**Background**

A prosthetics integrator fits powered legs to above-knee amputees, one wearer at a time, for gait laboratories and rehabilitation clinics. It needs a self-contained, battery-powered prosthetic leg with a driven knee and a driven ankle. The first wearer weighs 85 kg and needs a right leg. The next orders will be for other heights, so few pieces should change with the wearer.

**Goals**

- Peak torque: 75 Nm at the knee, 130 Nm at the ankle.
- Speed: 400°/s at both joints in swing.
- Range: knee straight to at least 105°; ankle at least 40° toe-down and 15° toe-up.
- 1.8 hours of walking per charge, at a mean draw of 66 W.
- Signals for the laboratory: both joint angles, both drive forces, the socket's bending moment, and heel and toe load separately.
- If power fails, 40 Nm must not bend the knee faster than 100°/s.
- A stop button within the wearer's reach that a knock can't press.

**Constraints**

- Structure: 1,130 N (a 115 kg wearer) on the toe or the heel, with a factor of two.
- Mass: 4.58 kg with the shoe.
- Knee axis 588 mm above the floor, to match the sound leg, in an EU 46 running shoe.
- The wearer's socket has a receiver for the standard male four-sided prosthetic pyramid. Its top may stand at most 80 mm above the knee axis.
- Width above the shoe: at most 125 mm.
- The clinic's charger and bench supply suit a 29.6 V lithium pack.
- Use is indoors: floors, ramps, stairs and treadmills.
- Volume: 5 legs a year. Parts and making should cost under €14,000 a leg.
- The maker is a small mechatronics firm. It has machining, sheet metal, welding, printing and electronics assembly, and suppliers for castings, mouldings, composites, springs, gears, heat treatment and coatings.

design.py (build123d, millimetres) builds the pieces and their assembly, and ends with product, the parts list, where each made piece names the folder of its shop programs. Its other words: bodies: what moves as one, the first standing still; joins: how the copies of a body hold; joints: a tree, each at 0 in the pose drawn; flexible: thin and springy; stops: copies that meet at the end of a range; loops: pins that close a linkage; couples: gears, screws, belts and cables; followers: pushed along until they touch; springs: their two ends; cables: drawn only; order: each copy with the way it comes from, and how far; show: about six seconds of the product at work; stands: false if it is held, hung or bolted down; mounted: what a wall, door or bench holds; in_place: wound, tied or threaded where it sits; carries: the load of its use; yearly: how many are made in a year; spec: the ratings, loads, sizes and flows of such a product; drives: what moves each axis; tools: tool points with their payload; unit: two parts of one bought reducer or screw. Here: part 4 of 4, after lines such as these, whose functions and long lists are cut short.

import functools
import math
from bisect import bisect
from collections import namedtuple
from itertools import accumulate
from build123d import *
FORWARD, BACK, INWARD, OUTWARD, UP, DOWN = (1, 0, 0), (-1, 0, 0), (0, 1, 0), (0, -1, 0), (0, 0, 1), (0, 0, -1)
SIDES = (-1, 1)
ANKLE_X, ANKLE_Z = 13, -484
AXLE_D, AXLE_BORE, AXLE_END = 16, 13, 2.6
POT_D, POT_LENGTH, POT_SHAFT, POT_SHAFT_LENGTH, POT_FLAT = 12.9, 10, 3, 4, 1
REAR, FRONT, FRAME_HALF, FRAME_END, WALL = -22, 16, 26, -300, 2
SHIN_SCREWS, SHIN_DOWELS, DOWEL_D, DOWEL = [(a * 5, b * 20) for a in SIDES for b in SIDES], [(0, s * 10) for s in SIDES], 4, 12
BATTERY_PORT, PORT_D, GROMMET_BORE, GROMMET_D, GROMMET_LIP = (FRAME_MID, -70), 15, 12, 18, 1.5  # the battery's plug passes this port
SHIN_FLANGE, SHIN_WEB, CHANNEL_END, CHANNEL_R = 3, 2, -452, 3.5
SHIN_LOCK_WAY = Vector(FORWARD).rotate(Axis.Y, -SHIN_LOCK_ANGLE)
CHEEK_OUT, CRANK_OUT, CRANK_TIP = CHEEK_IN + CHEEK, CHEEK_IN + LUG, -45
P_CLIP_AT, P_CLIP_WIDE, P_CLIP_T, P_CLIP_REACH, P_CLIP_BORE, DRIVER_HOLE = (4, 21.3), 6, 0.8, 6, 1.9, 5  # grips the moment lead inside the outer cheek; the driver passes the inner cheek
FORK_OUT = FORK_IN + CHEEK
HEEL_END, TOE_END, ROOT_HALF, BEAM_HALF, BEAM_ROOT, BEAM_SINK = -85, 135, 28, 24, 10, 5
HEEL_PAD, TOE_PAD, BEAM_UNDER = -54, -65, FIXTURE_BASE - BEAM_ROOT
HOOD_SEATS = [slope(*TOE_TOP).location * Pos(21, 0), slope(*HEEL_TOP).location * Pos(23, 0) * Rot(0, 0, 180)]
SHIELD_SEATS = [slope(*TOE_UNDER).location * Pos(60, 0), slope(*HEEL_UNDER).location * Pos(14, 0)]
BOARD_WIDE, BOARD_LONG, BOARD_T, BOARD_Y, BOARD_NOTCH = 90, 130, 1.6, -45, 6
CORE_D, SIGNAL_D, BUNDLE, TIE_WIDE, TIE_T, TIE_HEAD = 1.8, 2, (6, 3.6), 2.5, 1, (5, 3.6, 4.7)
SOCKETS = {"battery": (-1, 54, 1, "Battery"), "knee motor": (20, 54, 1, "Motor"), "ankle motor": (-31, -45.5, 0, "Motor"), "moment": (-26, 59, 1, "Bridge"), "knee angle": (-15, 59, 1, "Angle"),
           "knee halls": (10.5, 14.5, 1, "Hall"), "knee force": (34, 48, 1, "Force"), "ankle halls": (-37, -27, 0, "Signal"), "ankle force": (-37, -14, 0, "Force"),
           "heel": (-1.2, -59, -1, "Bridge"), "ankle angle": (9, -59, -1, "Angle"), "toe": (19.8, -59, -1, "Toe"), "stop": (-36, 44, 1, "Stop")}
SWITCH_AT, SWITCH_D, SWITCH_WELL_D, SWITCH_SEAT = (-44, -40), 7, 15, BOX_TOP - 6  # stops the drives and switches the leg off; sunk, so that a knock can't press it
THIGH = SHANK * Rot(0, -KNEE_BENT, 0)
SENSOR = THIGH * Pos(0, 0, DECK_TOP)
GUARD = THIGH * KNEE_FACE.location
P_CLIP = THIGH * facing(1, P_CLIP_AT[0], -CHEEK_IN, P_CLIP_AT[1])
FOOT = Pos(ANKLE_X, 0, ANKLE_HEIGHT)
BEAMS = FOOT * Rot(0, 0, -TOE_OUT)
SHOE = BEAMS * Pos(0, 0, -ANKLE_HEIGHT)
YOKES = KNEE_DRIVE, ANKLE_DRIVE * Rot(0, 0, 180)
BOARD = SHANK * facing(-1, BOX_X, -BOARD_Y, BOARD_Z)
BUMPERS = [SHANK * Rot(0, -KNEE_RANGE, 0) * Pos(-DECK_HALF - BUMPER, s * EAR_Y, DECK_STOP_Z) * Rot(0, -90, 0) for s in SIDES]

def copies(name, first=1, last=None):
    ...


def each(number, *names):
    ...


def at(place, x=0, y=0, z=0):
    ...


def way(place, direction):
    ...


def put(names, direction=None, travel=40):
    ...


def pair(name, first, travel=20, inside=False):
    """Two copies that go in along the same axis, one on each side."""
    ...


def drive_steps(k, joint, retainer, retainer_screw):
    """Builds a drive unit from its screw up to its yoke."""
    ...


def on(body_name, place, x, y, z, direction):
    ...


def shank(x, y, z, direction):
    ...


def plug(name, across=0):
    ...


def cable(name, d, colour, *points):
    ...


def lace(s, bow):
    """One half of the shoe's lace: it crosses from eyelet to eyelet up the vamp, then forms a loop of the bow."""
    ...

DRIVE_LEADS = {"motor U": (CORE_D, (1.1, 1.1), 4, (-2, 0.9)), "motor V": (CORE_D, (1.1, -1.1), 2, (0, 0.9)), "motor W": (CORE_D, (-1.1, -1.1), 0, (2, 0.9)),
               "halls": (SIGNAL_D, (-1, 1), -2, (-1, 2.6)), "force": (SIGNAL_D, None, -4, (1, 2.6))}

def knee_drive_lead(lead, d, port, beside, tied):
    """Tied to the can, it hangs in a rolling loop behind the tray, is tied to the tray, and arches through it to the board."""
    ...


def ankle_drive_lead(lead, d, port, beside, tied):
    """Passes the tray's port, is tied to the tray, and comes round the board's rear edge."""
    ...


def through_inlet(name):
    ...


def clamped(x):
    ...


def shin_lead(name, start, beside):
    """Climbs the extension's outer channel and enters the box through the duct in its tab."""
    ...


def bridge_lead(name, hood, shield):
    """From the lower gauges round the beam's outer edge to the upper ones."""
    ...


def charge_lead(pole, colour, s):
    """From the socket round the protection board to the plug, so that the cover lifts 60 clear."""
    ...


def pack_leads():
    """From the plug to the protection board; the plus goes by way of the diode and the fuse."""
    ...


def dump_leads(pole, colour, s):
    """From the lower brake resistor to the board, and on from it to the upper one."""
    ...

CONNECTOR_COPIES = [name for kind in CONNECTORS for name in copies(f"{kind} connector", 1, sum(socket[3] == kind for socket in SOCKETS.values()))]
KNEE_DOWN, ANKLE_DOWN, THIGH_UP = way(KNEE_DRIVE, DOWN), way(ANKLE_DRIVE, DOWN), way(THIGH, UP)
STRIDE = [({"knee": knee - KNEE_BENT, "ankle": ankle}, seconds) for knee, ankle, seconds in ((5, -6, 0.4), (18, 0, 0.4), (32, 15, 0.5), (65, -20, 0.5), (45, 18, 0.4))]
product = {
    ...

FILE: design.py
    # Rails: battery 29.6 V (2.2 A mean, 25 A peak) by the two battery leads -> 30 A fuse -> solid-state relay -> both servo amplifiers, and back through the shunts;
    #   fuse -> 1 A fuse -> stop switch -> 5 V 1 A converter (Hall sensors, bridges, potentiometers) -> 3.3 V 0.3 A (logic); stop switch -> +-15 V 0.2 A converter -> +-12 V 20 mA (amplifiers, converters).
    #   Above 35.6 V a chopper switches both brake resistors (6 ohm together, 106 W each) across the amplifiers' supply, by the leads "dump" and "dump link"; the processor counts its time on.
    # Knee motor: amplifier 1, leads "knee motor U", "V" and "W" (0.75 mm2, PTFE) and "knee halls". Ankle motor: amplifier 2, and the same leads. There are no brakes or fans.
    # Load cells: "knee force", "ankle force"; gauge bridges: "moment", "heel", "toe", each to its instrumentation amplifier; potentiometers: "knee angle", "ankle angle".
    # Stop switch: leads "stop out" and "stop back". Open, it drops every logic rail and with them the relay, so that the leg is off.
    # Whenever the knee's amplifier isn't enabled, the board shorts that motor through 0.22 ohm a phase, without a supply: 40 Nm then bend the knee at 90 degrees a second.
    # A sounder and the lamps behind the third vent warn of a low pack (26.4 V, against the lock-out at 23.2 V) and of faults.
    # The toe's and the heel's lead cross the ankle in bows that stay slack on both stops
    # Leads go through grommets and axles without their plugs; the crimped contacts then click into their housings, and the motor plugs are soldered on.
    # The pack is charged at 2 A through the capped socket in its cover: leads "charge" -> plug -> blocking diode -> 3 A fuse -> protection board, so that the socket is dead without a charger.
    "cables": [
        *[cable(f"battery {pole}", 3, colour, *[shank(BATTERY_PORT[0] + 2 * s, y, BATTERY_PORT[1], OUTWARD) for y in (-5, 1 - FRAME_HALF)], *through_inlet(f"battery {pole}"), plug("battery", 2.5 * s))
          for pole, colour, s in (("plus", "red", -1), ("minus", "black", 1))],
        *[route(lead, *places) for route in (knee_drive_lead, ankle_drive_lead) for lead, places in DRIVE_LEADS.items()],
        cable("moment", SIGNAL_D, "white", on("thigh", SENSOR, 14, -19, 0, DOWN), *[on("thigh", P_CLIP, s * P_CLIP_WIDE / 2, P_CLIP_REACH, P_CLIP_T + P_CLIP_BORE / 2, FORWARD) for s in SIDES],
              on("thigh", THIGH, -7, -15, 24, (-0.3, 1, -0.6)), shank(-15, -2, -4, DOWN), shank(-6, -4, -24, (1, -0.3, -1)), shank(3.5, -15, -32, OUTWARD), shank(3.5, -20, -32, OUTWARD),
              shank(1.5, -27.6, -40, (-0.3, 0, -1)), *clamped(-0.6), *through_inlet("moment"), shank(-27, -43, -106, (-1, -0.4, -0.4)), on("shank", BOARD, SOCKETS["moment"][0], BOARD_LONG / 2 + 2, BOARD_T + 2, OUTWARD), plug("moment")),
        cable("knee angle", SIGNAL_D, "red", shank(0, POT_LENGTH - CHEEK_OUT - AXLE_END, 2, INWARD), shank(0, -12, 2, INWARD), shank(0, -4, -6, DOWN), shank(0, -4, -15, DOWN), shank(4, -9, -28, (0.3, -1, -1)), shank(6, -20, -32, OUTWARD),
              shank(4, -27.6, -40, (-0.3, 0, -1)), *clamped(1.8), *through_inlet("knee angle"), on("shank", BOARD, SOCKETS["knee angle"][0], BOARD_LONG / 2, BOARD_T + 2, OUTWARD), plug("knee angle")),
        *dump_leads("plus", "red", 1), *dump_leads("minus", "black", -1),
        shin_lead("ankle angle", [shank(ANKLE_X, POT_LENGTH - FORK_OUT - AXLE_END, ANKLE_Z - 2, INWARD), shank(ANKLE_X, -7, ANKLE_Z + 7, UP), shank(ANKLE_X, -7, CHANNEL_END + 1, UP)], 0),
        shin_lead("toe", [on("foot", BEAMS * HOOD_SEATS[0], -6, 0, 1.2, BACK), on("foot", BEAMS * HOOD_SEATS[0], -16, -1, 2.5, (-1, -0.5, 0.1)), on("foot", FOOT, 32, -17, -23, (-0.1, -1, 0.3)),
                         on("foot", FOOT, 33, -24, -14, (0.2, 0, 1)), on("foot", FOOT, 37, -24, 6, UP), on("foot", FOOT, 20, -24, 22, BACK), shank(ANKLE_X, -22, CHANNEL_END + 2, (0, 0.5, 1))], 4),
        shin_lead("heel", [on("foot", BEAMS * HOOD_SEATS[1], -6, 0, 1.2, BACK), on("foot", BEAMS * HOOD_SEATS[1], -17, 0, 3.8, (-1, 0, 0.75)), on("foot", FOOT, -47, 4, -19, (0, -1, 0.5)),
                          on("foot", FOOT, -50, -13, -18.5, (-0.1, -1, 0)), on("foot", FOOT, -49.5, -19.5, -12, UP), on("foot", FOOT, -49.5, -21, 20, UP), on("foot", FOOT, -34, -24, 35, FORWARD),
                          shank(ANKLE_X - 7, -17, CHANNEL_END + 7, (0.3, 1, 0.6))], -4),
        *[cable(f"stop {end}", 1.2, "black", shank(SWITCH_AT[0] + s, SWITCH_AT[1], SWITCH_SEAT - 12, DOWN), shank(s - 46, -51, -119, (-0.1, -1, -0.8)), shank(s - 49, -61, -134, DOWN), plug("stop", s)) for end, s in (("out", 1), ("back", -1))],
        *[bridge_lead(*sizes) for sizes in zip(("toe", "heel"), HOOD_SEATS, SHIELD_SEATS)],
        charge_lead("plus", "red", 1), charge_lead("minus", "black", -1), *pack_leads(),
        lace(1, [(56, -4, 118), (68, 0, 160), (84, 4, 182), (98, 6, 166), (80, 2, 138), (62, -2, 116)]),
        lace(-1, [(58, -2, 116), (40, -34, 104), (24, -50, 76), (38, -52, 66), (52, -34, 96), (62, -8, 112), (72, 4, 134), (80, 8, 160)]),
    ],
    "tools": [{"on": "Toe beam-1", "at": at(BEAMS, TOE_END, 0, TOE_PAD), "payload_kg": 0}],
    "carries": [{"on": ["Heel beam-1", "Toe beam-1"], "newtons": 1130, "way": UP}],
    # Bushes, journals and ball screws are greased (lithium, NLGI 2) as they go in.
    "order": [
        {"group": "moment sensor", "steps": [put("Sensor body-1"), put("Pyramid-1", THIGH_UP), put(copies("Pyramid screw", 1, 4), way(THIGH, DOWN)), put(copies("Strain gauge", 1, 4), way(THIGH, DOWN))]},
        {"group": "knee bracket", "steps": [put("Knee bracket-1"), *pair("Joint bush", 1, 12, inside=True), put("Lead keeper-1", OUTWARD), put(copies("Keeper screw", 1, 2), OUTWARD),
                                            put("@moment sensor", THIGH_UP), put(copies("Sensor screw", 1, 4), THIGH_UP), put("P-clip-1", INWARD, 12), put("Clip screw-1", INWARD, 12)]},
        {"group": "foot", "steps": [
            put("Foot fixture-1"), *pair("Joint bush", 3, 12, inside=True), put(copies("Ankle stop pad", 1, 2), UP), put("Toe beam-1", DOWN), put("Heel beam-1", DOWN), put(copies("Beam screw", 1, 8), DOWN),
            *[put(copies("Strain gauge", 5 + 2 * k, 6 + 2 * k), way(BEAMS * seat, UP), 5) for k, seat in enumerate(HOOD_SEATS + SHIELD_SEATS)],
            *[put(f"Gauge shield-{k + 1}", way(BEAMS * seat, UP), 10) for k, seat in enumerate(SHIELD_SEATS)],
            *[put(f"Gauge cover-{k + 1}", way(BEAMS * seat, UP), 5) for k, seat in enumerate(HOOD_SEATS)],
            *[put(copies("Gauge cover screw", 2 * k + 1, 2 * k + 2), way(BEAMS * seat, UP), 10) for k, seat in enumerate(HOOD_SEATS)]]},
        {"group": "knee drive", "steps": [*drive_steps(1, "Knee", "Bearing cap", "Retainer screw"), {"group": "carrier", "steps": [put("Nut carrier-1"), *pair("Pivot bush", 3)]}, put("@carrier", KNEE_DOWN, 130)]},
        {"group": "ankle drive", "steps": [*drive_steps(2, "Ankle", "Spring collar", "Collar screw"), put("Ankle coupler-1", ANKLE_DOWN, 45),
                                           *[put(name, ANKLE_DOWN, 210) for name in (*each(1, "Pull-down", "Spring seat", "Ankle spring"), "Spring seat-2", "Spring cup-1")], *pair("Pivot bush", 7)]},
        {"group": "tray", "steps": [put("Electronics tray-1"), put(copies("Insert", 1, 10), OUTWARD)]},
        {"group": "board", "steps": [put("Main board-1"), put(CONNECTOR_COPIES, OUTWARD)]},
        {"group": "shin", "steps": [put("Shank extension-1"), put(copies("Shin dowel", 1, 2), UP)]},
        {"group": "box", "steps": [put("Electronics cover-1"), put(["Stop switch-1", "Inlet seal-2"], UP)]},
        {"group": "pack", "steps": [put("Battery-1"), put("Battery sleeve-1", DOWN, 200), put(each(1, "Charge connector", "Charge diode", "Charge fuse", "Swelling pad"), FORWARD), put("Swelling pad-2", BACK)]},
        {"group": "lid", "steps": [put("Battery cover-1"), put("Battery pad-1", OUTWARD), put("Charge socket-1", INWARD), put("Socket cap-1", INWARD)]},
        put("Frame-1"), put(copies("Knee stop pad", 1, 2), FORWARD), put(copies("Bumper", 1, 2), way(BUMPERS[0], DOWN)),
        put("@shin", DOWN), *[{"put": [f"Shin screw-{k + 1}"], "path": [[0, 0, -17], [0, y, 0]]} for k, (x, y) in enumerate(SHIN_SCREWS)],
        put(["Window grommet-1", "Inlet seal-1", *copies("Lead clip", 1, 2)], OUTWARD),
        put("@knee bracket", THIGH_UP, 110), put("Knee axle-1", INWARD, 85), *pair("Circlip", 1), put(copies("Axle set screw", 1, 2), FORWARD, 12), put("Axle grommet-1", DOWN, 10), put("Grommet-1", OUTWARD),
        put("@foot", DOWN, 50), put("Ankle axle-1", INWARD, 60), *pair("Circlip", 3), put("Axle set screw-3", SHIN_LOCK_WAY, 18), put("Axle grommet-2", UP, 30),
        put(each(1, "Potentiometer", "Potentiometer shaft"), OUTWARD), put(each(2, "Potentiometer", "Potentiometer shaft"), OUTWARD), put(copies("Sensor arm", 1, 2), OUTWARD),
        put(copies("Joint cap", 1, 2), OUTWARD), put("Joint cap-3", INWARD), put(copies("Cap screw", 1, 6), OUTWARD), put(copies("Cap screw", 7, 9), INWARD),
        put("@knee drive", FORWARD, 70), *pair("Pivot pin", 1), *pair("Pivot pin", 3), put("@ankle drive", BACK, 70), *pair("Pivot pin", 5), *pair("Pivot pin", 7),
        put("@tray", OUTWARD), put(copies("Tray screw", 1, 3), OUTWARD), {"put": ["Can tie-1", *copies("Tray tie", 1, 2)], "in_place": "tied"},
        put(copies("Thermal pad", 1, 2), OUTWARD), put(copies("Brake resistor", 1, 2), OUTWARD), put(copies("Resistor screw", 1, 2), OUTWARD),
        put(copies("Servo amplifier", 1, 2), OUTWARD), put(copies("Amplifier screw", 1, 4), INWARD, 60), put("@board", OUTWARD), put(copies("Board screw", 1, 4), OUTWARD),
        put("Cable clamp-1", OUTWARD), put(copies("Clamp screw", 1, 2), OUTWARD), put(["Battery pad-2", "End pad-1"], INWARD, 70), put("@pack", INWARD, 70), put("@lid", INWARD), put(copies("Battery cover screw", 1, 4), INWARD),
        put("@box", OUTWARD), put([*copies("Cover screw", 1, 6), *copies("Tab screw", 1, 2)], OUTWARD), put("Knee guard-1", way(GUARD, UP)), put(copies("Guard screw", 1, 4), way(GUARD, UP)),
        *[put(names, way(yoke, FORWARD)) for yoke, pad, k in zip(YOKES, ("Knee pad-1", "Calf pad-1"), (1, 3)) for names in (pad, copies("Pad screw", k, k + 1))],
        put(each(1, "Foot shell", "Heel plate"), way(SHOE, Vector(1, 0, -1).normalized()), 120), put(each(1, "Shoe upper", "Shoe tongue", "Shoe midsole", "Shoe outsole"), way(SHOE, Vector(1, 0, -1).normalized()), 200),
    ],
    "show": [{"move": pose, "seconds": seconds} for pose, seconds in [*STRIDE, *STRIDE, ({"knee": 70, "ankle": -30}, 1), ({"knee": 0, "ankle": 0}, 1)]],
    "stands": False,
    "mounted": ["Pyramid-1"],  # in the receiver of the wearer's socket
    "spec": {"grams": 4200 + 380, "volts": 29.6, "watts": 66, "run_hours": 1.8,
             "loads": [{"joint": "knee", "newton_metres": 75}, {"joint": "ankle", "newton_metres": 130},
                       {"on": "Toe beam-1", "newtons": 1130, "way": UP, "at": at(BEAMS, TOE_END - 4, 0, TOE_PAD)}, {"on": "Heel beam-1", "newtons": 1130, "way": UP, "at": at(BEAMS, HEEL_END + 3, 0, HEEL_PAD)}]},
}
